Our car plants weld threaded studs to body panels by drawn arc, on robots that we run and repair ourselves.
We need an automatic stud welding head that the robot carries from one stud to the next.

1. Volume is 400 heads a year. The aim is a works cost of €4,000 each.
2. A machine shop that turns and mills will make it. Tooling money is €3,000 in all, and the shop does not machine beryllium alloys.
3. Studs are ISO 13918, M4 x 12 with a 5 mm flange. They arrive by air through a 10/7 mm polyamide hose, and the head loads them itself.
4. Weld current is up to 1,500 A for 20 ms, with one weld every 2 s.
5. The arc lift is set by program up to 5 mm and held within 0.1 mm.
6. The robot stops 45 mm short of the panel. The head covers the rest and sets its own height on the panel.
7. It bolts to a robot flange ISO 9409-1-50-4-M6 and weighs at most 6.5 kg.
8. It stays within 470 mm long, 120 mm wide and 165 mm high in every position, without the mating plug.
9. Our hose pack ends in a 28 mm multi-coupling: one weld contact, two 20 A power contacts, 17 signal contacts and two air ways. It supplies 48 V, 24 V, 5 V and air at 6 bar (7 at most), and can tug the head with 100 N in any direction.
10. It works in any attitude. When the cell's stop cuts power and air, a withdrawn head must not drop toward the panel.
11. It runs in a fenced cell, among spatter. Apart from the stud hose, no line may lie outside.
12. Our fitters change the worn nose parts with hand tools, on the robot.

# The design

## Three motions and what loads them

The head has to approach the panel (45 mm), lift the stud (5 mm, controlled) and push each stud into its holder.

- **Approach.** Of 6.0 kg, about 4.7 kg moves, or 46 N. With the 100 N tug, the drive must beat 146 N before it presses on the panel.
- **Lift.** The lifted parts weigh about 1.1 kg, or 11 N, and the stud must stay pressed on the panel in any attitude.
- **Current.** 1,500 A for 20 ms every 2 s is 150 A rms.

## Fitting the strokes into 470 x 120 x 165

| Choice | Options | Outcome |
|---|---|---|
| Place of the slide | In line behind the barrel | Its 96 mm cylinder block on a 415 mm head makes 511 mm: too long |
| | Beside the barrel | 80 mm carriage plus 60 mm barrel is 140 mm: too wide |
| | **Under the barrel** | 148 mm high: fits |
| Slide drive | Electric screw | Needs power contacts that the lift already uses, and costs more |
| | **Air cylinder** | Pushes until the foot lands, then returns; no position control needed |
| Lift drive | Solenoid with a set stop | Height is set by hand, not by program |
| | **Moving coil** | Force follows current |
| Loading cylinder | Behind the motor | 78 mm stroke plus 23 mm piston makes 516 mm: too long |
| | **Inside the lift shaft** | Adds no length |

## Slide: 50 mm on two rods

A 25 mm bore with a 12 mm through rod has 378 mm², so 6 bar gives about 225 N. A 20 mm bore with that rod would give 121 N, less than the 146 N needed. The 50 mm stroke leaves 5 mm for panels that lie far off.

The base plate covers 51 mm of travel, so the slide's tunnel stays shut from below over the whole stroke. A plate 20 mm shorter would save 0.07 kg, but cover only 31 mm and open a gap of 50 - 31 = 19 mm behind the front plate, enough for a finger.

Two 10 mm rods run in four LM10UU bushings, whose centres are 67 mm apart in each pair. At 7 bar the foot pushes back with about 260 N, 53 mm above the cylinder: 260 x 53 / 67 / 2 = 103 N a bushing. With the slide out, the hose pack's tug adds 100 x 158 / 67 / 2 = 118 N. Together that is 221 N; with weight and the foot's sideways offset it stays below 300 N, within the bushing's static rating of about 550 N.

There is no brake. The slide valve springs to "back", and a check valve traps the air behind it. Seals leak, and nose down the head would then sink toward a fitter's hands. A spring-loaded pawl, held off by the pin valve's supply, must keep the carriage from running out wherever it stands when the air is cut; it has to hold 146 + 260 = 406 N, as it may drop in while the cylinder still pushes out. Its hand release must let out the trapped air first, so that fitters can run the slide out to reach the robot screws, and room for it must be found.

## Lift: a coil that must work nose down

The spring gives 12 N at rest and 15 N at full lift. Nose up, lifted parts and pin weigh 11.6 N, so the coil must help to press the stud on the panel. Nose down, weight and spring ask 27 N at full lift; boot and lines raise that to an estimated 40 N.

The coil has 444 turns and gives 15 N/A with the whole magnet covered. At rest it covers 23.5 of the magnet's 28 mm, so it falls to 12.6 N/A, and 6 A gives 75 N. At full lift 40 N takes 3.0 A. At 6 A and 800 mm/s the voltage is 6 x 4.3 + 15 x 0.8 = 38 V with a cold coil, within 48 V; a hot coil reaches that speed only at less current.

The magnet cup's wall carries about 1.9 T, close to saturation, so the force constant is the first thing to measure.

The shaft runs in two plain bushes 107 mm apart. Their 0.05 mm play lets the stud's tip move 0.1 mm to either side. Two shoulder screws in 6.3 mm bores stop rotation to half a degree and end the 10 mm stroke. An optical scale reads in steps of 0.005 mm, and the weld current's field does not disturb it.

## From hose to collet

The stud hose's coupling lies in a cradle on the right flank. Upside down it would fall out of the open top, so a lid on four M3 screws shuts it in.

Studs enter by a branch, and the pin waits behind the junction. It then travels 78 mm and leaves the stud 3 mm out of the collet and 2 mm ahead of the foot. The 16 mm bore gives 201 mm² x 0.6 = 121 N forward. Forcing the 5 mm flange through the collet takes an estimated 50 N, or 72 N dry.

Six fingers open 1 mm for that flange, at an estimated 300 MPa. Chromium copper conducts better but is a poorer spring, and beryllium copper is ruled out. Hard-drawn phosphor bronze springs back from 550 MPa. Each stud bends the fingers once, so their fatigue life, with the notch at the slits, has to be worked out before release.

## Keeping 1,500 A in the nose

A 35 mm² braid carries 150 A rms at 4.3 A/mm². One M6 screw, drawn with 8 N m, clamps its lug on a flat of the nickel-plated brass shaft with about 6.7 kN, so that the braid can't turn it, and clean metal faces lead on through nose flange, receiver and collet. Laminate carriers and coil insulators separate this path from barrel and motor.

## The foot

The 10 mm foot stands 42 mm off the axis and bends in to about 14 mm. Its 28 mm offset gives 260 x 28 = 7.3 N m, or 74 MPa in the rod. It is clamped by two screws, with a collar against the holder.

## Pieces for 400 heads a year

Casting dies would exceed the tooling money, so only the boot gets a mould.

| Pieces | Material | Process and what it asks |
|---|---|---|
| Base, slide block, carriage, end plates, foot holder and cap, yoke, coupling flange, board arm, side bracket, feed cradle | Aluminium 6061-T6 | Milled; mating seats in one set-up where the tool can reach them |
| Barrel, rear section, coil former | Aluminium 6061-T6 | Turned, then milled or slit |
| Side covers, cradle lid | Aluminium 5052-H32 | Laser-cut; flat |
| Lift shaft, nose flange, slide piston, feed ring | Brass C360 | Turned |
| Glands, end wall, loading piston, receiver with its flange and insert, collet and nut | Phosphor bronze | Turned; receiver and insert milled, the channel through a pocket that the insert closes |
| Magnet cup and core, ring nut, feed socket, foot collar | Steel 11SMnPb30 | Turned |
| Guide rods; loading pin | 100Cr6; tool steel O1 | Turned, hardened, ground |
| Piston rod, stud guide | Stainless 303 | Turned and drilled |
| Foot | 42CrMo4 | Bent, tip milled, hardened |
| Bearing carriers, coil insulators | Phenolic laminate | Turned |
| Boot | Rubber CR | Compression-moulded; bead must strip off the core |
| Springs; encoder board; feed sleeve | Spring steel; FR4; acetal | Coiled; etched and fitted with parts; turned |

A steel base plate alone would add about 1.4 kg, nearly three times what the mass limit leaves.

Bushings, plain bushes, magnet, valves, throttles, fittings, seals, switch, scale, connectors and screws are bought.

## Lines under the barrel

The coupling has two air ways, so both valves ride in the carriage, one fed by each. A 40 mm wide duct under the barrel holds braid, hoses and cables. The braid's U rolls 5 mm during a full lift. Encoder (8), valves (4), switch (3) and thermistor (2) use all 17 signal contacts.

## Assembly, and repair on the robot

1. Fit piston, bushings, glands and guide rods in the slide block.
2. Build the shaft with yoke, spring, rear carrier and coil. Slide it into the barrel, then add magnet cup and rear section.
3. Screw the block to the base, lower the carriage over it and add the end plates.
4. Lay the barrel in the carriage and screw it from the flanks.
5. Fit foot holder, loading piston, end wall, nose flange, boot, receiver and collet.
6. Fit valves, covers, feed cradle with its lid, and foot.

The collet comes off with a 17 mm spanner. Once the foot is out of the way, the fluted ring nut frees the receiver, and a lock screw lets it pull the pin out with it. With the covers and the feed cradle off and its lines undone, the barrel lifts out without opening the slide. The slide, run out, uncovers the four robot screws.

## Check against the brief

| Need | Verdict |
|---|---|
| 1. Cost | Not costed; air drives, bronze and bar stock serve it, but all pieces and bought parts must be priced before release |
| 2. Shop and tooling | No beryllium, one mould; mould not costed, and to be quoted against the €3,000; laser-cutting, moulding, coiling, hardening, grinding, coating and the encoder board must be bought in |
| 3. Studs and hose | Fits M4 x 12 and 10/7 hose; loading to be tested |
| 4. Current and rate | Braid at 4.3 A/mm²; heating of braid, joints and bronze nose at 1,500 A to be tested; pin and slide take about 0.65 s of the 2 s; stud feed to be tested |
| 5. Lift | 8 mm left after the stud touches: met; 0.1 mm control to be tested |
| 6. Approach | Met, 50 mm |
| 7. Flange and mass | Met, 6.0 kg; the pawl still to come has 0.5 kg to use |
| 8. Size | Met: 427 mm with slide out and stud loaded, 108 wide, 148 high |
| 9. Coupling and tug | Met: 225 N drives against 146 N, and bushings rated at 550 N carry less than 300 N; no signal contact is spare |
| 10. Attitude and stop | Nose up, the coil must help the spring; withdrawn, 225 N holds against 146 N while the seals hold air; both to be tested. Missed for a long stop: the pawl, its hand release and the room for them have to be worked out |
| 11. Lines | Met, unless an earth lead is put on the screw at the left flank; we must ask whether your plants want one, which would then have to run inside; boot life in spatter to be tested |
| 12. Repair | Met for collet and pin; for the pin the foot comes out first |

Trade-offs I accept, save where a change is named:

- After a stop with the slide out, little air is trapped, so it may not withdraw fully; the pawl must catch it there too.
- The receiver's wall is 1.1 mm at its elbow.
- The reader's gap of 0.9 ±0.3 mm comes within 0.05 mm of its 1.25 mm limit; the tolerances behind the 0.3 mm still need adding up piece by piece.
- Held long at full lift, the coil may trip its thermistor; the control must limit the hold to a time yet to be calculated.

The model that follows does not yet have the pawl. Please do not release it for manufacture until the pawl is in.

design.py (build123d, millimetres) builds the pieces and their assembly, and ends with product, the parts list, where each made piece names the folder of its shop programs. Its other words: bodies: what moves as one, the first standing still; joins: how the copies of a body hold; joints: a tree, each at 0 in the pose drawn; stops: copies that meet at the end of a range; springs: their two ends; cables: drawn only; order: each copy with the way it comes from, and how far; show: about six seconds of the product at work; stands: false if it is held, hung or bolted down; mounted: what a wall, door or bench holds; bends: pressed aside as the other moves; in_place: wound, tied or threaded where it sits; carries: the load of its use; yearly: how many are made in a year; spec: the ratings, loads, sizes and flows of such a product; drives: what moves each axis; tools: tool points with their payload. Part 1 of 3:

FILE: design.py
"""Drawn-arc stud welding head: pneumatic slide, moving-coil lift, pneumatic loading pin."""

from dataclasses import dataclass
from math import cos, radians, sin, tan

from build123d import *


# The weld axis runs along y with the nose toward -y. A name that ends in _Y is a station on that
# axis; a piece's own y starts at its front face. Clock angles run from +x toward +z.
FRONT, REAR, LEFT, RIGHT, UP, DOWN = (0, -1, 0), (0, 1, 0), (-1, 0, 0), (1, 0, 0), (0, 0, 1), (0, 0, -1)
SIDES = (-1, 1)
PITCH = {2: 0.4, 3: 0.5, 4: 0.7, 5: 0.8, 6: 1, 8: 1.25}
CLEARANCE = {2: 2.2, 3: 3.4, 4: 4.5, 5: 5.5, 6: 6.6, 8: 9}
HEAD = {2: 3.8, 3: 5.5, 4: 7, 5: 8.5, 6: 10}
KEY = {2: 1.5, 3: 2.5, 4: 3, 5: 4, 6: 5}
LOW_KEY = {3: 2, 4: 2.5, 5: 3, 6: 4, 8: 5}
SUNK_HEAD = 2.24  # ISO 10642, in thread diameters
DRILL_POINT = 140
PLAY, SNUG = 0.05, 0.03  # off the shaft: running fit, locating fit
PRESS, GLUE = 0.03, 0.04  # a dowel's seat is so much tighter, a bonded bush's so much wider
LEAD_IN, SEAL_LEAD_IN = 0.5, 0.45


@dataclass
class Drilling:
    """A hole from its mouth; depth is that of the full diameter."""

    at: tuple
    along: tuple
    d: float
    depth: float
    thread: float = 0
    thread_depth: float = 0
    pitch: float = 0
    reamed: bool = False
    through: bool = False
    sink: float = 0  # countersink diameter
    seat: tuple = ()  # counterbore diameter and depth


def tapped(at, along, m, length, pitch=0, through=False, **more):
    pitch = pitch or PITCH[m]
    return Drilling(at, along, m - pitch, length if through else length + 2 * pitch, m, length, pitch, through=through, **more)


def passing(at, along, m, length, **more):
    return Drilling(at, along, CLEARANCE[m], length, through=True, **more)


def seated(at, along, d, depth):
    """A blind H7 hole with a lead-in."""
    return Drilling(at, along, d, depth, reamed=True, sink=d + 2 * LEAD_IN)


def lead_in(at, along, d, width=LEAD_IN):
    """The chamfer at the mouth of a bore that is there already."""
    return Drilling(at, along, d - 1, width + 1, through=True, sink=d + 2 * width)


def clock(r, angle, y=0):
    return (r * cos(radians(angle)), y, r * sin(radians(angle)))


def head(x, y, z):
    """A point given from the weld axis."""
    return (x, y, z + AXIS_Z)


def stepped(*rows, start=0, ends=(LEAD_IN, LEAD_IN), inside=False):
    """(diameter, y) corners of a turned outline. A row is (diameter, y where it ends), and a cone adds its end diameter."""
    corners = []
    for d, end, *cone in rows:
        corners += [(d, start), (cone[0] if cone else d, end)]
        start = end
    way = 2 if inside else -2
    (d0, y0), (d1, y1) = corners[0], corners[-1]
    corners = [(d0 + way * ends[0], y0), (d0, y0 + ends[0]), *corners[1:-1], (d1, y1 - ends[1]), (d1 + way * ends[1], y1)]
    return list(dict.fromkeys(corners))


def bored(*rows, **more):
    return stepped(*rows, inside=True, **more)


def grooved(d, root, at, width):
    """The two rows that lead up to and through a seal's groove."""
    return (d, at - width / 2), (root, at + width / 2)


def waisted(d, root, at, floor, ramp):
    """The rows that lead up to and through a groove with ramps."""
    return (d, at - floor / 2 - ramp), (d, at - floor / 2, root), (root, at + floor / 2), (root, at + floor / 2 + ramp, d)


# ---------------------------------------------------------------- axes
AXIS_Z = 92
SLIDE_STROKE, LIFT_STROKE, PIN_STROKE = 50, 10, 78

# ---------------------------------------------------------------- base and slide cylinder
BASE_Y, BASE_W, BASE_L, BASE_T, BASE_CORNER, BASE_EDGE = -27, 80, 244, 15, 2.5, 1  # shuts the carriage's tunnel from below over the whole stroke
CARRIAGE_Y, CARRIAGE_W, CARRIAGE_L, CARRIAGE_Z = 24, 80, 167, BASE_T + 1
CARRIAGE_END = CARRIAGE_Y + CARRIAGE_L
BLOCK_Y, BLOCK_W, BLOCK_L, BLOCK_H, RIDGE_W, RIDGE_H = 34.5, 71, 96, 23.5, 35, 34.5
CYLINDER_D, CYLINDER_Z = 25, 33.5
GUIDE_D, GUIDE_X, GUIDE_Z, GUIDE_SEAT = 10, 24, 26.5, 10
BUSHING_D, BUSHING_L = 19, 29  # LM10UU
DOWEL_D, DOWEL_L, DOWEL_SEAT = 4, 12, 6.5
BLOCK_SCREWS = [(s * 14, BLOCK_L / 2 + t * 13.5) for s in SIDES for t in SIDES]
BLOCK_DOWELS = [(s * 14, BLOCK_L / 2) for s in SIDES]
BLOCK_SCREW_SEAT = 7
# Tool side of ISO 9409-1-50-4-M6: the robot's 63 flange enters a recess and takes the spigot; the slide, run out, uncovers the four M6 x 12 screws
MOUNT_Y, MOUNT_CIRCLE, MOUNT_SPIGOT_D, MOUNT_RECESS_D, MOUNT_RECESS, MOUNT_SCREW_SEAT = 183, 50, 31.5, 64, 4, 6.5
BASE_HOLES = [
    *[passing((x, BLOCK_Y - BASE_Y + y, 0), UP, 5, BASE_T, seat=(10, BLOCK_SCREW_SEAT)) for x, y in BLOCK_SCREWS],
    *[Drilling((x, BLOCK_Y - BASE_Y + y, 0), UP, DOWEL_D - PRESS, BASE_T, reamed=True, through=True) for x, y in BLOCK_DOWELS],
    *[passing((x, MOUNT_Y - BASE_Y + y, BASE_T), DOWN, 6, BASE_T - MOUNT_RECESS, seat=(11, MOUNT_SCREW_SEAT)) for x, _, y in (clock(MOUNT_CIRCLE / 2, a) for a in range(45, 360, 90))],
    Drilling((MOUNT_CIRCLE / 2, MOUNT_Y - BASE_Y, MOUNT_RECESS), UP, 6, BASE_T - MOUNT_RECESS, reamed=True, through=True),
]

GLAND_M, GLAND_FLANGE, GLAND_L = 27, 2, 16.5
ROD_D, ROD_M, ROD_SEAT, PISTON_L = 12, 8, 7, 16
ROD_FLATS, ROD_SEAT_CORNER = 10, 2.5  # flats at both ends key the rod in the end plates
CLIP_GROOVE_D, CLIP_D, CLIP_T, CLIP_GROOVE = 9, 18.5, 1.1, 1.15  # DIN 6799
BUMPER_BORE, BUMPER_D, BUMPER_T, BUMPER_SEAT = 20, 24, 3, 2.5  # each takes the carriage's 0.2 J
ROD_Y, ROD_L = CARRIAGE_Y - ROD_SEAT, CARRIAGE_L + 2 * ROD_SEAT
PISTON_AT = (ROD_L - PISTON_L) / 2
PISTON_Y = ROD_Y + PISTON_AT
THIN_GROOVE, THICK_GROOVE = 2, 2.8  # for O-ring cords of 1.5 and 2
GLAND_RING_AT, ROD_SEAL_AT = 14, 6.5
BLOCK_ENDS = ((0, REAR), (BLOCK_L, FRONT))
BLOCK_HOLES = [
    *[tapped((x, y, 0), UP, 5, 9.3) for x, y in BLOCK_SCREWS],
    *[seated((x, y, 0), UP, DOWEL_D, DOWEL_SEAT) for x, y in BLOCK_DOWELS],
]
GLAND_THREADS = [tapped((0, y, CYLINDER_Z - BASE_T), way, GLAND_M, 8, pitch=1) for y, way in BLOCK_ENDS]
GLAND_OUT = stepped((33, GLAND_FLANGE), (25.4, 4), (GLAND_M, 8.3), (GLAND_M, 9.3, CYLINDER_D - PLAY), *grooved(CYLINDER_D - PLAY, 22.6, GLAND_RING_AT, THIN_GROOVE), (CYLINDER_D - PLAY, GLAND_L))
GLAND_BORE, PISTON_D = ROD_D + 0.1, CYLINDER_D - 0.15  # the guide rods alone guide the carriage
GLAND_IN = bored(*grooved(GLAND_BORE, 15.3, ROD_SEAL_AT, THICK_GROOVE), (GLAND_BORE, 11), (BUMPER_BORE, GLAND_L))
GLAND_HOLES = [Drilling((s * 10.2, 0, 0), REAR, 2.5, 2.5) for s in SIDES]  # for a pin spanner
PISTON_OUT = stepped((BUMPER_BORE - GLUE, BUMPER_SEAT), *grooved(PISTON_D, 21.6, PISTON_L / 2, THICK_GROOVE), (PISTON_D, PISTON_L - BUMPER_SEAT), (BUMPER_BORE - GLUE, PISTON_L))
PISTON_IN = bored((ROD_D, PISTON_L))
ROD_OUT = stepped(
    *grooved(ROD_D - PLAY, CLIP_GROOVE_D, PISTON_AT - CLIP_GROOVE / 2, CLIP_GROOVE), *grooved(ROD_D - PLAY, 9.6, ROD_L / 2, THIN_GROOVE),
    *grooved(ROD_D - PLAY, CLIP_GROOVE_D, PISTON_AT + PISTON_L + CLIP_GROOVE / 2, CLIP_GROOVE), (ROD_D - PLAY, ROD_L))
BARB_FROM_PLATE, BARB_CLOCK, BARB_SEAT, BARB_L = 4.5, 120, 5.3, 8
ROD_ENDS = ((0, REAR), (ROD_L, FRONT))
ROD_BORES = [Drilling((0, y, 0), way, 6.8, PISTON_AT - 3.5, ROD_M, 11, PITCH[ROD_M]) for y, way in ROD_ENDS]  # air reaches the piston from each end
ROD_PORTS = [tapped((0, y + way[1] * (ROD_SEAT + BARB_FROM_PLATE), ROD_D / 2), DOWN, 3, 3.5, through=True, seat=(6, ROD_D / 2 - BARB_SEAT)) for y, way in ROD_ENDS]
ROD_VENTS = [Drilling((0, y + way[1] * (PISTON_AT - 5), ROD_D / 2), DOWN, 2.5, ROD_D, through=True) for y, way in ROD_ENDS]
GUIDE_L = CARRIAGE_L + 2 * GUIDE_SEAT - 1
GUIDE_OUT = stepped((GUIDE_D, GUIDE_L), ends=(0.8, 0.8))

# ---------------------------------------------------------------- carriage
BARREL_D = 60
TUNNEL_GAP, SHOULDER_Z, ROOF_Z = 0.5, 39.5, 51
BAY_FROM, BAY_TO, BAY_FLOOR, BAY_LINTEL, BAY_CEILING, BAY_CORNER = 26, 89, 50, 67.5, 77, 6.5  # valve bay
DUCT_W, DUCT_FLOOR = 40, 54  # takes braid, hoses and cables under the barrel from the bay to the rear section
HOSE_SLOT_X, HOSE_SLOT_W, HOSE_SLOT_CORNER, HOSE_SLOT_Z, HOSE_SLOT_L = -12, 10, 4.5, 59, 24  # lead the slide's hoses up from both ends of the rod
HOSE_SLOTS = [(-HOSE_SLOT_W, BAY_FROM + HOSE_SLOT_W), (CARRIAGE_L - HOSE_SLOT_L, CARRIAGE_L + HOSE_SLOT_W)]
SEAM_W = 0.6
THROTTLE_X, THROTTLE_AT, THROTTLE_STEP, THROTTLE_TOP = -34.5, 69, 8.6, AXIS_Z - 1.5
THROTTLES = [THROTTLE_AT + s * THROTTLE_STEP / 2 for s in SIDES]
VALVE_X, VALVE_W, VALVE_L, VALVE_H, VALVE_TOP = -THROTTLE_X, 10, 28, 21, 75
VALVE_SCREW_STEP, VALVE_SCREW_Z, VALVE_SCREW_SEAT = 20, 70.5, 3.2  # behind the side covers
VALVES = {-1: THROTTLE_AT, 1: 47}  # side, and the middle of that valve's body
VALVE_SCREWS = [(s, at + t * VALVE_SCREW_STEP / 2) for s, at in VALVES.items() for t in SIDES]
VALVE_WALL_X, EXHAUST_DEPTH, THROTTLE_STUD = VALVE_X - VALVE_W / 2, 6.5, 5
SWITCH_AT, SWITCH_Z, SWITCH_L, SWITCH_HEAD, SWITCH_POCKET = 16.5, 45.5, 12, 1.8, 10
NICHE = (SWITCH_AT - 4.7, BAY_FROM + 12, SWITCH_Z - 4.7, BAY_FLOOR + 5, 3.5)  # leads the switch's cable into the bay
SWITCH_X = CARRIAGE_W / 2 - SWITCH_POCKET
SWITCH_SOCKET_X, SWITCH_SOCKET_AT, SWITCH_SOCKET, SWITCH_PLUG, SWITCH_PLUG_L = 24, 43, (7, 4.5, 0.5, 9), (5.5, 3), 4  # behind the right side cover
TARGET_HOLE = tapped((RIDGE_W / 2, CARRIAGE_Y + SWITCH_AT - BLOCK_Y, SWITCH_Z - BASE_T), LEFT, 3, 6.8, sink=SUNK_HEAD * 3)  # a steel screw head 0.5 from the switch
BARREL_DOWEL_AT, BARREL_SCREW_ATS, BARREL_SCREW_CLOCKS = 9, (17, 155.5), (205, 335)  # the screws are driven from the flanks
BARREL_SCREW_R, FLANK_R = 35.2, 47  # seat of their heads, and a start outside the flank
PLATE_W, PLATE_T, PLATE_CORNER, FRONT_PLATE_Z = 84, 14, 3, 61
PLATE_SCREWS = [(s * 27, 54) for s in SIDES]
PLATE_DOWELS = [(s * 35, 45) for s in SIDES]
PLATE_SCREW_SEAT, GUIDE_SCREW_AT = 6, 6
STOP_X, STOP_Z, STOP_L = 32.5, 35.5, 30  # the stop screw backs up the front bumper, and can shorten the stroke
COVER_FROM, COVER_L, COVER_H, COVER_T, COVER_CORNER = 11, 82, 54, 4, 1.5
COVER_SCREWS = [(19.5, 87), (44, 44.5), (84, 44.5)]
BRACKET_FROM, BRACKET_T, BRACKET_DROP, LEDGE_FROM, LEDGE_W, LEDGE_H, SIDE_BRACKET_L = 95, 3.5, 12, 6, 4.5, 3, 49
BRACKET_SCREWS, BRACKET_SCREW_DROP = (110, 128), 6
EARTH_AT = 152


def side_hole(side, y, z, m, length):
    return tapped((side * CARRIAGE_W / 2, y, z), (-side, 0, 0), m, length)


CARRIAGE_ENDS = ((0, REAR), (CARRIAGE_L, FRONT))
CARRIAGE_HOLES = [
    *[passing(head(*clock(FLANK_R, a, y)), clock(-1, a), 5, FLANK_R - BARREL_D / 2 + 0.5, seat=(10, FLANK_R - BARREL_SCREW_R)) for y in BARREL_SCREW_ATS for a in BARREL_SCREW_CLOCKS],
    Drilling((0, BARREL_DOWEL_AT, ROOF_Z), UP, DOWEL_D - PRESS, 12, reamed=True, through=True),
    *[tapped((s * VALVE_WALL_X, y, VALVE_SCREW_Z), (-s, 0, 0), 3, 11, through=True) for s, y in VALVE_SCREWS],
    *[Drilling((THROTTLE_X, y, AXIS_Z), DOWN, 7, AXIS_Z - BAY_CEILING, through=True) for y in THROTTLES],
    *[tapped((x, y, z), way, 5, 9.5) for x, z in PLATE_SCREWS for y, way in CARRIAGE_ENDS],
    *[seated((x, y, z), way, DOWEL_D - PRESS, DOWEL_SEAT) for x, z in PLATE_DOWELS for y, way in CARRIAGE_ENDS],
    *[side_hole(s, y, z, 4, 7.2) for s in SIDES for y, z in COVER_SCREWS],
    *[side_hole(s, y, AXIS_Z - BRACKET_SCREW_DROP, 4, 7.6) for s in SIDES for y in BRACKET_SCREWS],
    side_hole(-1, EARTH_AT, AXIS_Z - BRACKET_SCREW_DROP, 4, 7.6),
    tapped((SWITCH_X, SWITCH_AT, SWITCH_Z), LEFT, 5, SWITCH_L, pitch=0.5, through=True),
]


def plate_holes(outer, inner, way):
    """The holes that both end plates have; way points from the outer face to the inner one."""
    back = tuple(-v for v in way)
    return [
        *[passing((x, outer, z), way, 5, PLATE_T, seat=(10, PLATE_SCREW_SEAT)) for x, z in PLATE_SCREWS],
        passing((0, outer, CYLINDER_Z), way, ROD_M, PLATE_T, sink=SUNK_HEAD * ROD_M),
        *[seated((x, inner, z), back, DOWEL_D, DOWEL_SEAT) for x, z in PLATE_DOWELS],
        *[seated((s * GUIDE_X, inner, GUIDE_Z), back, GUIDE_D, GUIDE_SEAT) for s in SIDES],
        *[tapped((s * PLATE_W / 2, inner + back[1] * GUIDE_SCREW_AT, GUIDE_Z), (-s, 0, 0), 4, 14, through=True) for s in SIDES],
    ]


FRONT_PLATE_HOLES = plate_holes(0, PLATE_T, REAR)
REAR_PLATE_HOLES = [*plate_holes(PLATE_T, 0, FRONT), tapped((STOP_X, 0, STOP_Z), REAR, 5, PLATE_T, through=True)]
BRACKET_HOLES = [passing((0, y - BRACKET_FROM, -BRACKET_SCREW_DROP), RIGHT, 4, BRACKET_T) for y in BRACKET_SCREWS]
SIDE_BRACKET_HOLES = [passing((-BRACKET_T, *h.at[1:]), RIGHT, 4, BRACKET_T) for h in BRACKET_HOLES]

# The cradle takes the feed hose's coupling; its origin is the carriage's top edge.
CRADLE_FROM, CRADLE_TO, CRADLE_X, CRADLE_Z, CRADLE_TOP = 20, 63, -1, 19, 26
CRADLE_OUT, CRADLE_IN, CRADLE_BLEND, CRADLE_MOUTH = 24, 13.5, 4.5, 1.5
RIB_X, RIB_W, RIB_BLEND = -3, 4, 2.1
CRADLE_FUNNEL = lead_in((CRADLE_X, CRADLE_FROM, CRADLE_Z), REAR, CRADLE_IN, CRADLE_MOUTH)
LID_W, LID_SCREW_L = 25, 8  # the lid keeps the coupling in when the head is upside down
LID_SCREWS = [(CRADLE_X + s * (CRADLE_OUT + CRADLE_IN) / 4, y) for s in SIDES for y in (CRADLE_FROM + 5, CRADLE_TO - 5)]
CRADLE_HOLES = [*BRACKET_HOLES, *[tapped((x, y, CRADLE_TOP), DOWN, 3, 5) for x, y in LID_SCREWS]]

# ---------------------------------------------------------------- barrel
BARREL_Y, BARREL_END = -6, 191.5
BARREL_L = BARREL_END - BARREL_Y
FRONT_SEAT_D, BARREL_BORE, REAR_SEAT_D = 52, 50, 54
FRONT_CARRIER_Y, FRONT_CARRIER_L = 1, 21
REAR_CARRIER_Y, REAR_CARRIER_L, REAR_CARRIER_NECK = 111, 12, 8
FLAT_X, FLAT_FROM_Y, FLAT_TO_Y, FLAT_CORNER = 27.5, 22, 116, 4.5
HATCH_W, HATCH_FROM_Y, HATCH_TO_Y = DUCT_W, 52, 109  # braid, hoses and leads drop into the duct here
NOTCH_W, NOTCH_FROM_Y, NOTCH_TO_Y = 38, 168, 198  # and rise here; open at the joint, so that the rear section goes on with its lines fitted
BOOT_END, BOOT_BEAD, BOOT_SEAT_D, BOOT_GROOVE_D = 2.5, 3.5, 58, 56  # bead, seat and groove
CUP_Y = REAR_CARRIER_Y + REAR_CARRIER_L
CUP_L, CUP_FLOOR, CUP_BORE = 60.5, 8, 47
TAIL_Y, TAIL_END = CUP_Y + CUP_L, 226
SHELL_SCREW_R = BARREL_D / 2 - 0.3
FRONT_CARRIER_SCREWS = [(14, 225), (14, 315)]  # station and clock angle
REAR_CARRIER_SCREWS = [(REAR_CARRIER_Y + REAR_CARRIER_NECK / 2, 270)]
CUP_SCREW = (CUP_Y + 8, 270)
TAIL_SCREWS = [(TAIL_Y + 4, a) for a in (187, 204, 336, 353)]
SHELL_SCREWS = FRONT_CARRIER_SCREWS + REAR_CARRIER_SCREWS
BARREL_OUT = stepped((BOOT_SEAT_D, BOOT_END - BOOT_BEAD - BARREL_Y), (BOOT_GROOVE_D, BOOT_END - BARREL_Y), (BARREL_D, 10.5), (58.5, 13), (BARREL_D, BARREL_L))
BARREL_IN = bored((FRONT_SEAT_D, FRONT_CARRIER_Y + FRONT_CARRIER_L - BARREL_Y), (BARREL_BORE, REAR_CARRIER_Y + REAR_CARRIER_NECK - BARREL_Y), (REAR_SEAT_D, BARREL_L))
BARREL_HOLES = [
    *[tapped(clock(BARREL_D / 2, a, CARRIAGE_Y + BARREL_SCREW_ATS[0] - BARREL_Y), clock(-1, a), 5, 5.5, through=True) for a in BARREL_SCREW_CLOCKS],
    *[passing(clock(BARREL_D / 2, a, CARRIAGE_Y + BARREL_SCREW_ATS[1] - BARREL_Y), clock(-1, a), 5, 3.5) for a in BARREL_SCREW_CLOCKS],
    Drilling((0, CARRIAGE_Y + BARREL_DOWEL_AT - BARREL_Y, -BARREL_D / 2), UP, DOWEL_D, 5.5, reamed=True, through=True),
    *[passing(clock(BARREL_D / 2, a, y - BARREL_Y), clock(-1, a), 3, 5.5, sink=SUNK_HEAD * 3 + BARREL_D - 2 * SHELL_SCREW_R) for y, a in [*SHELL_SCREWS, CUP_SCREW, *TAIL_SCREWS]],
]

COUPLING_D, COUPLING_L = 28, 31
COUPLING_BORE, COUPLING_MOUTH = 25, 12
WELD_PIN, SIGNAL_PLUG = (0, -7), (0, 5.5)  # x and z in the contact insert
AIR_WAYS, POWER_PINS = {s: (s * 8, -1.5) for s in SIDES}, [(s * 7.5, 6) for s in SIDES]
CRIMP_D, CRIMP_L, CHECK_VALVE_D, CHECK_VALVE_L, CHECK_VALVE_STUD = 10.5, 8, 7, 9, 3  # on its inner face
COUPLING_NECK, COUPLING_RIM, COUPLING_RIM_W, COUPLING_RIM_CORNER = 4, 3, 31, 11  # the square rim keys it
FLANGE_W, FLANGE_H, FLANGE_T, FLANGE_CORNER = 42, 38, 18, 2
FLANGE_SCREWS = [(s * 15, t * 15) for s in SIDES for t in SIDES]
TAIL_L, TAIL_SPIGOT = TAIL_END - TAIL_Y, BARREL_END - TAIL_Y
TAIL_OUT = stepped((REAR_SEAT_D - 2 * PLAY, TAIL_SPIGOT), (BARREL_D - 1, TAIL_SPIGOT + 2), (BARREL_D - 1, 30, 52), (50, TAIL_L))
TAIL_IN = bored((48, 20.5), (48, 31.5, 33), (33, TAIL_L - COUPLING_NECK), (COUPLING_D, TAIL_L))
TAIL_HOLES = [
    *[tapped((x, TAIL_L, z), FRONT, 4, 8.2) for x, z in FLANGE_SCREWS],
    *[tapped(clock(REAR_SEAT_D / 2, a, y - TAIL_Y), clock(-1, a), 3, 3.5, through=True) for y, a in TAIL_SCREWS],
]
FLANGE_HOLES = [passing((x, 0, z), REAR, 4, FLANGE_T) for x, z in FLANGE_SCREWS]

# ---------------------------------------------------------------- lift, all of it
SHAFT_Y, SHAFT_M, SHAFT_D, SHAFT_BODY_D, SHAFT_TAIL_D, SHAFT_BORE, SHAFT_PILOT_D = -30.5, 22, 25, 24, 12, 16, 8
SHOULDER_Y, YOKE_Y, YOKE_T, SPRING_Y, FORMER_Y = -20.5, 24, 15, 88, 129
SHAFT_FLATS = 20  # they key the yoke, carry scale and braid, and take a spanner through the hatch
FRONT_BUSH, REAR_BUSH = (SHAFT_D, 28, 20), (SHAFT_TAIL_D, 14, 10)  # ISO 3547: bore, outside, length
# Two ISO 7379 shoulder screws, socketed in the yoke, stop the shaft turning and end its stroke; 20 N m on the nose bends them with 70 MPa.
KEEPER_R, KEEPER_D, KEEPER_L, KEEPER_SUNK, KEEPER_M, KEEPER_THREAD, KEEPER_HOLE = 19.5, 6, 40, 5, 5, 9.5, 6.3  # the bushes alone guide the shaft
KEEPERS = [s * KEEPER_R for s in SIDES]
BUFFER_D, BUFFER_T, BUFFER_SUNK = 9, 3, 1
HOSE_R = 19
SCALE_Y, SCALE_L, SCALE_W, SCALE_T = 43, 24, 6, 2
BOARD_Y, BOARD_L, BOARD_W, BOARD_T, READER_Y, BOARD_PLUG_Y = 54, 51, 18, 1.6, 60, 98
READER_H, READER_GAP = 1, 0.9  # the optical reader works from 0.5 to 1.25; slot, board, bushes and scale stray 0.3 in all
BOARD_Z = SHAFT_FLATS / 2 + SCALE_T + READER_GAP + READER_H
BOARD_SCREWS = [(-5.5, 72), (5.5, 91)]
ARM_Y, ARM_W, ARM_H, ARM_SLOT = 68, 16, 6.6, 2
ARM_L, ARM_Z = REAR_CARRIER_Y + ARM_SLOT - ARM_Y, BOARD_Z + BOARD_T
ARM_SCREWS, ARM_SCREW_SEAT = [(s * 4.5, ARM_Z + ARM_H / 2) for s in SIDES], 3.5
SPRING_WIRE, SPRING_D, SPRING_COILS, SPRING_FREE = 0.9, 15, 7, 58  # 12 N fitted, 15 N at full lift
SPRING_L = REAR_CARRIER_Y - SPRING_Y
SPRING_WASHER = (13, 19, 1)  # DIN 988
BRAID_W, BRAID_T, LUG_Y, LUG_L, LUG_SCREW_Y = 22, 4, 74, 16, 82.5  # flat braid of 35 mm2 with its sleeve
COIL_SOCKET, COIL_SOCKET_W, COIL_SOCKET_CORNER, COIL_PLUG, COIL_PLUG_L = (-14.5, -8.5), 9, 1.6, (7, 7), 7
TERMINAL_R, TERMINAL_W, TERMINAL_H, TERMINAL_T = 16.5, 8, 5, 4.5  # it and the socket's hood stand so far into the gap behind the rear carrier
FRONT_CARRIER_OUT = stepped((FRONT_SEAT_D - SNUG, FRONT_CARRIER_L))
FRONT_CARRIER_IN = bored((FRONT_BUSH[1] + GLUE, FRONT_BUSH[2]), (SHAFT_D + 1, FRONT_CARRIER_L), ends=(0.3, 0))
FRONT_CARRIER_HOLES = [
    *[Drilling((0, 0, z), REAR, KEEPER_HOLE, FRONT_CARRIER_L, reamed=True, through=True, seat=(BUFFER_D, BUFFER_SUNK)) for z in KEEPERS],
    *[Drilling((0, FRONT_CARRIER_L, z), FRONT, KEEPER_HOLE, 0, through=True, seat=(BUFFER_D, BUFFER_SUNK)) for z in KEEPERS],
    Drilling((HOSE_R, 0, 0), REAR, 6, FRONT_CARRIER_L, through=True),
    *[tapped(clock(FRONT_SEAT_D / 2, a, y - FRONT_CARRIER_Y), clock(-1, a), 3, 9.2) for y, a in FRONT_CARRIER_SCREWS],
]
REAR_CARRIER_OUT = stepped((BARREL_BORE - PLAY, REAR_CARRIER_NECK), (REAR_SEAT_D - 0.4, REAR_CARRIER_L))
REAR_CARRIER_IN = bored((SPRING_WASHER[1] + 0.2, SPRING_WASHER[2]), (REAR_BUSH[1] + GLUE, REAR_CARRIER_L), ends=(0.3, LEAD_IN))
REAR_CARRIER_HOLES = [
    *[passing((x, REAR_CARRIER_L, z), FRONT, 3, REAR_CARRIER_L - ARM_SLOT, seat=(6, ARM_SCREW_SEAT)) for x, z in ARM_SCREWS],
    *[tapped(clock(BARREL_BORE / 2, a, y - REAR_CARRIER_Y), clock(-1, a), 3, 9.2) for y, a in REAR_CARRIER_SCREWS],
]
ARM_HOLES = [
    *[tapped((x, ARM_L, z - ARM_Z), FRONT, 3, 7) for x, z in ARM_SCREWS],
    *[tapped((x, y - ARM_Y, 0), UP, 2, ARM_H, through=True) for x, y in BOARD_SCREWS],
]

# At full lift the former stands 2 off the core's face and the cup's floor, so that the buffers alone stop it.
CORE_D, CORE_L, CORE_PILOT_D, CORE_PILOT = 28, 31.5, 16, 4
COIL_GAP, FORMER_WALL, FORMER_PLATE, FORMER_L, WINDING_L, FORMER_SLIT = 0.4, 1, 3, 34.5, 30.5, 2  # the slit stops eddy currents
MAGNET_Y, MAGNET_L, MAGNET_BORE = 139, 28, 40
INSULATOR_D, INSULATOR_T, INSULATOR_NECK_D = 15, 1.5, 10  # two of them keep the weld circuit off the former
COIL_WASHER = (5.3, 15, 1.2)  # ISO 7093
FORMER_BORE, WINDING_D = CORE_D + 2 * COIL_GAP, MAGNET_BORE - 2 * COIL_GAP
WINDING_BORE = FORMER_BORE + 2 * FORMER_WALL
CUP_OUT = stepped((REAR_SEAT_D - PLAY, CUP_L), ends=(LEAD_IN, 1))
CUP_IN = bored(
    (CUP_BORE, MAGNET_Y + MAGNET_L - CUP_Y), (CUP_BORE - 2, CUP_L - CUP_FLOOR),  # the bore guides the magnet from the mouth to its shoulder
    (CORE_PILOT_D, CUP_L - CUP_FLOOR + CORE_PILOT + 0.5), (CLEARANCE[6], CUP_L), ends=(LEAD_IN, 0))
CUP_HOLES = [
    tapped(clock(REAR_SEAT_D / 2, CUP_SCREW[1], CUP_SCREW[0] - CUP_Y), clock(-1, CUP_SCREW[1]), 3, 4, through=True),
    *[tapped(clock(REAR_SEAT_D / 2, a, CARRIAGE_Y + BARREL_SCREW_ATS[1] - CUP_Y), clock(-1, a), 5, 9.4) for a in BARREL_SCREW_CLOCKS],
]
CORE_OUT = stepped((CORE_D, CORE_L), (CORE_PILOT_D - SNUG, CORE_L + CORE_PILOT))
CORE_IN = bored((INSULATOR_D + 2, 8.5), ends=(LEAD_IN, 0))
CORE_HOLES = [tapped((0, CORE_L + CORE_PILOT, 0), FRONT, 6, 14)]
FORMER_OUT = stepped((WINDING_D, FORMER_PLATE), (WINDING_BORE, FORMER_PLATE + WINDING_L), (WINDING_D, FORMER_L), ends=(0.3, 0.3))
FORMER_IN = bored((INSULATOR_NECK_D, FORMER_PLATE), (FORMER_BORE, FORMER_L), ends=(0.3, 0.3))
LEADS_R = (WINDING_BORE + WINDING_D) / 4
FORMER_HOLES = [Drilling((0, 0, LEADS_R), REAR, 2.5, FORMER_PLATE, through=True)]  # for the ends of winding and thermistor
INSULATOR_OUT = stepped((INSULATOR_D, INSULATOR_T), (INSULATOR_NECK_D - SNUG, INSULATOR_T + FORMER_PLATE / 2 - 0.1), ends=(0.2, 0.2))
INSULATOR_IN = bored((SHAFT_PILOT_D, INSULATOR_OUT[-1][1]), ends=(0, 0))
COIL_WASHER_Y = FORMER_Y + FORMER_PLATE + INSULATOR_T

WALL_COLLAR, WALL_L, WALL_RING_AT = 2.5, 9, 6
WALL_Y = SHAFT_Y - WALL_COLLAR
LOADER_Y, LOADER_L, LOADER_NOSE_D, LOADER_RING_AT = WALL_Y + WALL_L, 23, 15.4, 15.5
BORE_DEPTH = LOADER_Y + LOADER_L + PIN_STROKE - SHAFT_Y
SWIVELS = [(-15, 11.6), (73.5, 11)]  # station, and radius of the seat
SWIVEL_BARB_H, SWIVEL_BARB_L = 7.4, 8
SHAFT_L = COIL_WASHER_Y - 0.3 - SHAFT_Y
SHAFT_OUT = stepped(
    (SHAFT_M, 8), (20.6, SHOULDER_Y - SHAFT_Y), (SHAFT_D - PLAY, YOKE_Y - SHAFT_Y), (SHAFT_BODY_D - PLAY, SPRING_Y - SHAFT_Y),
    (SHAFT_TAIL_D - PLAY, FORMER_Y - INSULATOR_T - SHAFT_Y), (SHAFT_PILOT_D - SNUG, SHAFT_L), ends=(0.7, 0.3))
PORT_RELIEF = waisted(SHAFT_BORE, SHAFT_BORE + 1, SWIVELS[0][0] - SHAFT_Y, 5.5, 1.5)  # the piston's ring passes the port untouched
SHAFT_IN = bored(*PORT_RELIEF, (SHAFT_BORE, BORE_DEPTH - 1), (SHAFT_BORE - 0.3, BORE_DEPTH), ends=(0.7, 0))
SHAFT_HOLES = [
    tapped((0, SHAFT_L, 0), FRONT, 5, 13),
    tapped((0, LUG_SCREW_Y - SHAFT_Y, -SHAFT_FLATS / 2), UP, 6, 12),
    *[tapped((SHAFT_D / 2, y - SHAFT_Y, 0), LEFT, 5, 5.5, through=True, seat=(9, SHAFT_D / 2 - r)) for y, r in SWIVELS],
]
YOKE_R, YOKE_HUB_R, YOKE_ARM, YOKE_SLIT, YOKE_SCREW_X, YOKE_BLEND, YOKE_CORNER = 24, 16.5, 7, 1.2, -18, 3.2, 5.2
YOKE_KEEPERS = [tapped((0, 0, z), REAR, KEEPER_M, YOKE_T, through=True, seat=(KEEPER_D, KEEPER_SUNK)) for z in KEEPERS]
YOKE_HOLES = [
    Drilling((HOSE_R, 0, 0), REAR, 3.1, YOKE_T, through=True, sink=4.1),  # carries the pin's front hose, which moves with it
    tapped((YOKE_SCREW_X, YOKE_T / 2, YOKE_ARM), DOWN, 4, 2 * YOKE_ARM + 1, through=True),
    passing((YOKE_SCREW_X, YOKE_T / 2, YOKE_ARM + 3), DOWN, 4, YOKE_ARM + 3, seat=(7.5, 6)),
]

# ---------------------------------------------------------------- loading pin
PIN_Y, PIN_D, PIN_TIP_D, PIN_TIP_L, PIN_TAIL_D, PIN_TAIL_L = -148, 5, 3.5, 14, 3, 10  # it sets the stud 3 out of the collet and 2 ahead of the foot
DETENT_AT, DETENT_DEPTH, BALL_D, DETENT_SCREW_L = 5, 0.5, 2, 2
DETENT_CLOCKS = (90, 210, 330)  # three balls at 5.7 N on 60 degree ramps hold 50 N; air and seal pull the pin with 15 N
BALL_R = (PIN_TAIL_D - PLAY) / 2 - DETENT_DEPTH + BALL_D / 2
DETENT_SPRING_R = BALL_R + BALL_D / 2
DETENT_WIRE, DETENT_SPRING_D, DETENT_COILS, DETENT_FREE, DETENT_SPRING_L = 0.4, 2.3, 3, 3.45, 3
DETENT_NEST = 0.34  # the ball sinks so far into the spring's end
LOCK_Y, LOCK_GROOVE_D = -62, 2.9  # run into the tip of the retracted pin, the lock screw pulls it out with the receiver; the tip never reaches the seal
PIN_BODY_L = LOADER_Y - PIN_Y
PIN_L = PIN_BODY_L + PIN_TAIL_L
PIN_OUT = stepped(
    *waisted(PIN_TIP_D, LOCK_GROOVE_D, LOCK_Y - PIN_Y - PIN_STROKE, 3, 0.5), (PIN_TIP_D, PIN_TIP_L), (PIN_D - PLAY, PIN_BODY_L - 2), (PIN_D - PLAY, PIN_BODY_L - 0.3, PIN_TAIL_D - PLAY),
    *waisted(PIN_TAIL_D - PLAY, PIN_TAIL_D - PLAY - 2 * DETENT_DEPTH, PIN_BODY_L + DETENT_AT, 1.15, 0.3),
    (PIN_TAIL_D - PLAY, PIN_L - 1.5), (PIN_TAIL_D - PLAY, PIN_L, 1.6), ends=(0.3, 0))
LOADER_OUT = stepped((9, 1.2), (LOADER_NOSE_D, 13), *grooved(SHAFT_BORE - 0.08, 13.5, LOADER_RING_AT, THIN_GROOVE), (SHAFT_BORE - 0.08, 18.5), (10, LOADER_L))
LOADER_IN = bored((PIN_TAIL_D, PIN_TAIL_L - 0.5), (PIN_TAIL_D - 0.1, PIN_TAIL_L), ends=(0, 0))
LOADER_HOLES = [Drilling(clock(LOADER_NOSE_D / 2, a, DETENT_AT), clock(-1, a), 2.5, 6.25, 3, 3, PITCH[3]) for a in DETENT_CLOCKS]  # the drill's cone keeps each ball in
WALL_OUT = stepped((20, WALL_COLLAR), *grooved(SHAFT_BORE - SNUG, 13.5, WALL_RING_AT, THIN_GROOVE), (SHAFT_BORE - SNUG, WALL_L))
WALL_IN = bored((7.5, THIN_GROOVE), (PIN_D, WALL_L), ends=(0, 0))

# ---------------------------------------------------------------- nose
RECEIVER_Y, RECEIVER_ROLL, RECEIVER_T, RECEIVER_L = -47.5, 30, 16, 47.5
RING_NUT_Y, RING_NUT_D, RING_NUT_L, RING_NUT_M, RING_NUT_PITCH, RING_NUT_WALL, RING_NUT_GRIP = -46.5, 53, 15.5, 42, 1.5, 3, 12
FLUTES, FLUTE_W, FLUTE_DEPTH, FLUTE_CORNER = 12, 8, 1.5, 2.2
RING_NUT_OUT = stepped((RING_NUT_D, RING_NUT_GRIP), (47, RING_NUT_L), ends=(1.5, LEAD_IN))
RING_NUT_IN = bored((28, RING_NUT_WALL), (RING_NUT_M + 0.5, RING_NUT_WALL + 3), (RING_NUT_M, RING_NUT_L), ends=(LEAD_IN, 0))
ADAPTER_PILOT_D, ADAPTER_PILOT, ADAPTER_SPIGOT_D, ADAPTER_L, ADAPTER_SCREW_SEAT = 8, 2, 26, 13, 5.5
ADAPTER_Y = RECEIVER_Y - ADAPTER_PILOT
ADAPTER_SCREWS = [(s * 6.3, s * 4) for s in SIDES]
NOSE_Y, NOSE_DOWEL_R, NOSE_DOWEL_D = -39.5, 16, 3
NOSE_L = SHOULDER_Y - NOSE_Y  # drawn dry against the shaft's shoulder with 30 N m, its end face takes the weld current
INDEX_STEP = 30  # with the two dowel seats the branch is set in half steps, wherever the nose flange's thread ends
LIP_Y, LIP_T, LIP_D = -29, 2.5, 39
ADAPTER_OUT = stepped((ADAPTER_PILOT_D - SNUG, ADAPTER_PILOT), (27, RING_NUT_Y + RING_NUT_WALL - ADAPTER_Y), (38, NOSE_Y - ADAPTER_Y), (ADAPTER_SPIGOT_D - SNUG, ADAPTER_L), ends=(0.3, LEAD_IN))
ADAPTER_IN = bored((PIN_D + 0.3, ADAPTER_L), ends=(0, 0))
ADAPTER_HOLES = [
    *[passing((x, ADAPTER_L, z), FRONT, 4, ADAPTER_L - ADAPTER_PILOT, seat=(7.5, ADAPTER_SCREW_SEAT)) for x, z in ADAPTER_SCREWS],
    *[Drilling(clock(NOSE_DOWEL_R, a, NOSE_Y - ADAPTER_Y), FRONT, NOSE_DOWEL_D + 0.2, 4, through=True) for a in range(0, 360, INDEX_STEP)],
]
NOSE_OUT = stepped((RING_NUT_M, LIP_Y - NOSE_Y), (LIP_D, LIP_Y + LIP_T - NOSE_Y), (RING_NUT_M - 0.5, 15), (30, NOSE_L), ends=(1, LEAD_IN))
NOSE_IN = bored((ADAPTER_SPIGOT_D, 3.5), (PIN_D + 0.3, WALL_Y - 0.1 - NOSE_Y), (SHAFT_M - 1, SHAFT_Y - 0.8 - NOSE_Y), (SHAFT_M, NOSE_L), ends=(LEAD_IN, 0))
NOSE_HOLES = [seated(clock(NOSE_DOWEL_R, a), REAR, NOSE_DOWEL_D - PRESS, 5.5) for a in (0, 180 + INDEX_STEP / 2)]  # they also take a pin spanner
BOOT_D, BOOT_ROUND, BOOT_MOUTH = 62, 1.8, 37
BOOT_L = BOOT_END - LIP_Y
BOOT_OUT = [(49, 0), (51, 7), (BOOT_D, 9.5), (BOOT_D, BOOT_L)]
BOOT_IN = [
    (BOOT_MOUTH, 0), (BOOT_MOUTH, LIP_T), (42, LIP_T), (45, 1.2), (47, 1.2), (49, 7.8), (BOOT_SEAT_D, 9.8),
    (BOOT_SEAT_D, BOOT_L - BOOT_BEAD), (BOOT_GROOVE_D - 0.4, BOOT_L - BOOT_BEAD), (BOOT_GROOVE_D - 0.4, BOOT_L)]

# The receiver's origin is the middle of its rear face; its branch lies toward +x.
INLET_X, INLET_AT, INLET_W, INLET_M, INLET_DEPTH = 44, 14, 18, 12, 8.1
BRANCH_ANGLE, BRANCH_ELBOW, BRANCH_HEEL, BRANCH_BLEND, THROAT_BLEND = 62, (43.5, -16), 1, 12, 8.5
RECEIVER_BACK_X, RECEIVER_STEP = -10.5, (-16.5, -19.5)
CHANNEL_D, CHANNEL_START, CHANNEL_BEND, MERGE_BEND, MERGE_ANGLE = 8, 1, 12, 25, 35
INSERT_W, INSERT_END, INSERT_LOBE, INSERT_BLEND = 10.5, 5.2, 9, 2.5
INSERT_SCREW = (21, -6.5)
NIPPLE_M, NIPPLE_L, COLLET_PILOT_D, COLLET_PILOT, LINER_COLLAR = 16, 9, 12, 2.2, 1
NIPPLE_OUT = stepped((NIPPLE_M, -RECEIVER_L - 2), (14.6, -RECEIVER_L), start=-RECEIVER_L - NIPPLE_L, ends=(0.7, 0))
SLANT = radians(BRANCH_ANGLE)
CHANNEL_RUN = (INLET_X - CHANNEL_BEND * (1 - cos(SLANT)) - MERGE_BEND * (cos(radians(MERGE_ANGLE)) - cos(SLANT))) / sin(SLANT)
MERGE_AT = CHANNEL_START - CHANNEL_BEND * sin(SLANT) - CHANNEL_RUN * cos(SLANT) - MERGE_BEND * (sin(SLANT) - sin(radians(MERGE_ANGLE)))
RECEIVER_MOUTH = Drilling((0, -RECEIVER_L - NIPPLE_L, 0), REAR, CHANNEL_D, RECEIVER_L + NIPPLE_L + MERGE_AT, seat=(COLLET_PILOT_D, COLLET_PILOT + LINER_COLLAR + 0.2))
RECEIVER_HOLES = [
    Drilling((0, 0, 0), FRONT, PIN_D + 0.2, -MERGE_AT, through=True, seat=(ADAPTER_PILOT_D, ADAPTER_PILOT + 0.3)),
    *[tapped((x, 0, z), FRONT, 4, 8) for x, z in ADAPTER_SCREWS],
    Drilling((INLET_X, INLET_AT, 0), FRONT, CHANNEL_D, INLET_AT - CHANNEL_START, seat=(INLET_M - 1, INLET_DEPTH)),
    passing((*INSERT_SCREW, RECEIVER_T / 2), DOWN, 3, RECEIVER_T / 2, sink=SUNK_HEAD * 3),
    tapped((0, LOCK_Y - RECEIVER_Y, RECEIVER_T / 2), DOWN, 4, 6.5, through=True),
]
INLET_THREAD = Drilling((INLET_X, INLET_AT, 0), FRONT, INLET_M - 1, INLET_DEPTH, INLET_M, 6.5, 1, through=True)
INSERT_HOLES = [tapped((*INSERT_SCREW, 0), DOWN, 3, RECEIVER_T / 2, through=True)]
SOCKET_BODY, SOCKET_L, SOCKET_M, FEED_HOSE_D, FEED_BORE = 18.5, 34.5, 15, 10, 7  # for polyamide hose 10/7
SOCKET_STUB, SOCKET_PILOT = INLET_DEPTH - 0.1, 2.5  # the pilot reaches the inlet's floor, so that a stud meets no ledge
SOCKET_OUT = stepped(
    (INLET_M - 1.2, SOCKET_PILOT), (INLET_M - 1.2, SOCKET_PILOT + 0.6, INLET_M), (INLET_M, SOCKET_STUB - 1.5), (10.6, SOCKET_STUB),
    (17.5, SOCKET_BODY), (13.6, SOCKET_BODY + 2), (SOCKET_M, SOCKET_BODY + 11), (13.6, SOCKET_L), ends=(0.3, 0.2))
# The sleeve drives a slit ring into the socket's cone; done up by hand it holds the hose with 200 N, and the air pulls with 47
FERRULE_MOUTH, FERRULE_D, FERRULE_L, FERRULE_PROUD, FERRULE_SLIT, FERRULE_TAPER = 12.2, 13, 5, 2.5, 1, 2 * tan(radians(15))
FERRULE_NOSE_D = FERRULE_MOUTH - FERRULE_TAPER * (FERRULE_L - FERRULE_PROUD)
FERRULE_OUT = stepped((FERRULE_NOSE_D, (FERRULE_D - FERRULE_NOSE_D) / FERRULE_TAPER, FERRULE_D), (FERRULE_D, FERRULE_L), ends=(0, 0))
FERRULE_IN = bored((FEED_HOSE_D - 0.2, 1), (FEED_HOSE_D + 0.1, FERRULE_L), ends=(0, 0))
SOCKET_IN = bored((FEED_BORE + 0.5, 16), (FEED_HOSE_D + 0.2, SOCKET_L - (FERRULE_MOUTH - FEED_HOSE_D - 0.2) / FERRULE_TAPER), (FEED_HOSE_D + 0.2, SOCKET_L, FERRULE_MOUTH), ends=(0, 0))
SLEEVE_AT, SLEEVE_L = SOCKET_BODY + 1, 25
SLEEVE_FLOOR = SOCKET_L + FERRULE_PROUD - SLEEVE_AT
SLEEVE_OUT = stepped((19, SLEEVE_L), ends=(LEAD_IN, 1))
SLEEVE_IN = bored((SOCKET_M, 13), (SOCKET_M - 1, SLEEVE_FLOOR), (FEED_HOSE_D + 0.2, SLEEVE_L), ends=(0, 0))
COLLET_Y, COLLET_D, COLLET_TIP_D, COLLET_CONE_D, COLLET_CONE_L, COLLET_RING = -157, 13.6, 7, 10, 12, 2.5
STUD_D, COLLET_BORE, COLLET_GRIP, COLLET_FUNNEL = 4, 9.5, 4, 20  # ISO 13918 M4 x 12 stud
# A 6g shank opens each finger 0.45, and the land's back taper then lies along its thread: 6 to 7 N a finger, 38 N in all.
# The 5 mm flange opens them 1.0 at 300 MPa, and passes with 50 N at friction 0.24, or 72 N dry at 0.45
GRIP_D, GRIP_TAPER = 3, 0.15
COLLET_SEAT = RECEIVER_Y - RECEIVER_L - NIPPLE_L - COLLET_Y
COLLET_L = COLLET_SEAT + COLLET_PILOT
FUNNEL_D, THROAT_D, THROAT_ANGLE = 5.6, 8, 90  # the funnel ends wider than the stud's flange, and a steeper cone leads to it
FUNNEL_END = COLLET_GRIP + (FUNNEL_D - GRIP_D - GRIP_TAPER) / 2 / tan(radians(COLLET_FUNNEL / 2))
THROAT_END = FUNNEL_END + (THROAT_D - FUNNEL_D) / 2 / tan(radians(THROAT_ANGLE / 2))
COLLET_BORE_FROM = THROAT_END + (COLLET_BORE - THROAT_D) / 2 / tan(radians(DRILL_POINT / 2))
FINGERS, SLIT_W, RELIEF_W, RELIEF_L, RELIEF_AT = 6, 0.4, 2, 6, 41
SLIT_CLOCKS = [90 + k * 360 / FINGERS for k in range(FINGERS // 2)]
COLLET_OUT = stepped(
    (COLLET_TIP_D, 4), (COLLET_TIP_D, COLLET_CONE_L, COLLET_CONE_D), (COLLET_D - 2, COLLET_CONE_L + 1, COLLET_D), (COLLET_D, COLLET_SEAT - COLLET_RING),
    (14.9, COLLET_SEAT), (COLLET_PILOT_D - PLAY, COLLET_L), ends=(0.4, 0.3))
COLLET_IN = bored(
    (GRIP_D, COLLET_GRIP, GRIP_D + GRIP_TAPER), (GRIP_D + GRIP_TAPER, FUNNEL_END, FUNNEL_D), (FUNNEL_D, THROAT_END, THROAT_D), (THROAT_D, COLLET_BORE_FROM, COLLET_BORE),
    (COLLET_BORE, COLLET_L), ends=(0, 0))
LINER_D, LINER_BORE, LINER_MOUTH, LINER_FUNNEL, LINER_L, LINER_SEAT = 7.5, 6, 8.4, 60, 41.5, 9  # keeps the stud's tail before the pin
LINER_Y = COLLET_Y + COLLET_L + LINER_COLLAR - LINER_L
LINER_CONE = (LINER_MOUTH - LINER_BORE) / 2 / tan(radians(LINER_FUNNEL / 2))
LINER_OUT = stepped((LINER_D, LINER_L - LINER_SEAT), (COLLET_BORE - 2 * PLAY, LINER_L - LINER_COLLAR), (COLLET_PILOT_D - 2 * PLAY, LINER_L), ends=(0.3, 0.2))
LINER_IN = bored((LINER_BORE, LINER_L - LINER_CONE), (LINER_BORE, LINER_L, LINER_MOUTH), ends=(0, 0))
NUT_Y, NUT_D, NUT_L, NUT_FLATS, NUT_FLATS_FROM, NUT_FLATS_L = -112, 19.5, 16.5, 17, 1.5, 3.5
NUT_OUT = stepped((NUT_D, NUT_L))
NUT_IN = bored((COLLET_D + PLAY, COLLET_Y + COLLET_SEAT - COLLET_RING - NUT_Y), (NIPPLE_M - 1, 7.2), (NIPPLE_M, NUT_L), ends=(0, 0))  # its 10 N m press the ledge with 110 MPa

# ---------------------------------------------------------------- foot
HOLDER_Y, HOLDER_L, HOLDER_RING_L, HOLDER_R, HOLDER_CLOCK = -12, 33, 14, 33.5, 158
FOOT_D, FOOT_R, FOOT_CLOCK = 10, 42, HOLDER_CLOCK + 45
SOCKET_UV = FOOT_R * cos(radians(45))
CAP_PINCH, CAP_TOP, CAP_FROM, CAP_TO, CAP_SCREW_V = 0.2, 37, 22.5, 44.5, 39
CAP_FACE = SOCKET_UV - CAP_PINCH
WING_L, WING_T, WING_BLEND, SOCKET_SEAM_X = 7.5, 2, 3.2, -39.5  # the cap's level wing, and the seam along the foot's socket
FOOT_FACE, FOOT_SCREW_L = SOCKET_UV + 12, 8
CAP_SCREWS, FOOT_SCREWS = (8, 28), (5, 25.5)
HOLDER_SLIT_X, HOLDER_SLIT, LUG_X, PINCH_AT, PINCH_Z, PINCH_POCKET, HOLDER_BLEND = 1, 1.2, 6.5, 24, 39, 11, 3.5
FOOT_TIP_Y, FOOT_BEND_Y, FOOT_BEND, FOOT_BEND_R, FOOT_FLAT_R, FOOT_BEVEL = -158, -82, 20, 40, 10, 3
FOOT_END_Y = HOLDER_Y + HOLDER_L
FOOT_STRAIGHT = FOOT_END_Y - FOOT_BEND_Y - FOOT_BEND_R * tan(radians(FOOT_BEND / 2))
FOOT_LEG = 77
COLLAR_D, COLLAR_L, COLLAR_NECK = 21, 11, 2
COLLAR_OUT = stepped((14, COLLAR_NECK), (COLLAR_D - 2, COLLAR_NECK + 1, COLLAR_D), (COLLAR_D, COLLAR_L))
COLLAR_IN = bored((FOOT_D + 0.1, COLLAR_L), ends=(0, 0))
COLLAR_HOLES = [tapped((0, (COLLAR_L + COLLAR_NECK) / 2, -COLLAR_D / 2), UP, 4, 6.5, through=True)]


def uv(u, v, y=None):
    """A point of the foot holder: u along its screws, v across them."""
    c, s = cos(radians(HOLDER_CLOCK)), sin(radians(HOLDER_CLOCK))
    x, z = u * c + v * s, u * s - v * c
    return (x, z) if y is None else (x, y, z)


def crown(x):
    """The point of the foot holder's top face above x."""
    return (x, (CAP_TO - x * sin(radians(HOLDER_CLOCK))) / -cos(radians(HOLDER_CLOCK)))


HOLDER_OUTWARD, HOLDER_INWARD = clock(1, HOLDER_CLOCK), clock(-1, HOLDER_CLOCK)
SPARE_SOCKET = [(HOLDER_SLIT_X, 25), crown(HOLDER_SLIT_X), uv(CAP_FACE, CAP_TO), uv(CAP_FACE, 19), uv(20, 19)]
FOOT_SOCKET = [(-25, 3), (-48, 3), (-48, 0.5), uv(FOOT_FACE, -20), uv(FOOT_FACE, -38), uv(20, -38), (-20, -20)]
PINCH_LUG = [(0, 0), clock(HOLDER_R, 32)[::2], crown(11), uv(CAP_FACE, CAP_TO), uv(CAP_FACE, 10)]
SPARE_BORE = Drilling(uv(SOCKET_UV, SOCKET_UV, 0), REAR, FOOT_D, HOLDER_L, through=True)
HOLDER_HOLES = [
    Drilling(clock(FOOT_R, FOOT_CLOCK), REAR, FOOT_D + 0.1, HOLDER_L, through=True),
    *[tapped(uv(CAP_FACE, CAP_SCREW_V, y), HOLDER_INWARD, 5, 7.5) for y in CAP_SCREWS],
    *[tapped(uv(FOOT_FACE, -SOCKET_UV, y), HOLDER_INWARD, 5, 8, through=True) for y in FOOT_SCREWS],
    tapped((LUG_X, PINCH_AT, PINCH_Z), LEFT, 5, 13.5),
    passing((LUG_X + 4, PINCH_AT, PINCH_Z), LEFT, 5, LUG_X + 4 - HOLDER_SLIT_X - HOLDER_SLIT, seat=(9, 4)),
]
CAP_T = CAP_TOP - CAP_FACE
CAP_HOLES = [passing((CAP_SCREW_V - SOCKET_UV, y, 0), UP, 5, CAP_T) for y in CAP_SCREWS]


# ================================================================ shared features
def across(y=0):
    """The sketch plane square to the weld axis: its x is x, its y is z."""
    return Plane.XZ.offset(-y)


def half_section(outside, inside=()):
    """The face that is revolved about Y for a turned piece."""
    y0, y1 = outside[0][1], outside[-1][1]
    inside = list(inside) or [(0, y0), (0, y1)]
    if inside[-1][1] < y1:
        inside += [(0, inside[-1][1]), (0, y1)]
    return Face(Wire.make_polygon([(d / 2, y, 0) for d, y in outside + inside[::-1]]))


def drill(holes):
    """Cuts holes into the part that is being built."""
    cuts = []
    for h in holes:
        corners = [(h.d, 0), (h.d, h.depth)]
        if h.thread:
            corners = [(h.thread, 0), (h.thread, h.thread_depth)] + ([(h.d, h.thread_depth), (h.d, h.depth)] if h.depth > h.thread_depth else [])
        if h.reamed and not h.through:
            corners += [(h.d - 0.2, h.depth), (h.d - 0.2, h.depth + 0.6)]
        mouth = corners[0][0]
        if h.seat:
            corners = [(h.seat[0], 0), h.seat] + ([(mouth, h.seat[1]), *corners[1:]] if h.depth else [])
        if h.sink:
            corners = [(h.sink, 0), (mouth, (h.sink - mouth) / 2), *corners[1:]]
        d, depth = corners[-1]
        tip = depth if h.through else depth + d / 2 / tan(radians(DRILL_POINT / 2))
        section = Face(Wire.make_polygon([(d / 2, 0, z) for d, z in [(0, 0), *corners, (0, tip)]]))
        cuts.append(Plane(h.at, z_dir=h.along) * Solid.revolve(section, 360, Axis.Z))
    if cuts:
        add(cuts, mode=Mode.SUBTRACT)


def turned(outside, inside=(), holes=()):
    with BuildPart() as piece:
        revolve(half_section(outside, inside), Axis.Y)
        drill(holes)
    return piece.part


def nearest(sketch, *points):
    return [sketch.vertices().sort_by_distance((*p, 0))[0] for p in points]


def on_circle(sketch, r):
    return [v for v in sketch.vertices() if abs(Vector(v.X, v.Y).length - r) < 1e-4]


def span(x0, x1, y0, y1, corner=0, mode=Mode.ADD):
    """A rectangle between limits, in the sketch that is being built."""
    with Locations(((x0 + x1) / 2, (y0 + y1) / 2)):
        if corner:
            RectangleRounded(abs(x1 - x0), abs(y1 - y0), corner, mode=mode)
        else:
            Rectangle(abs(x1 - x0), abs(y1 - y0), mode=mode)
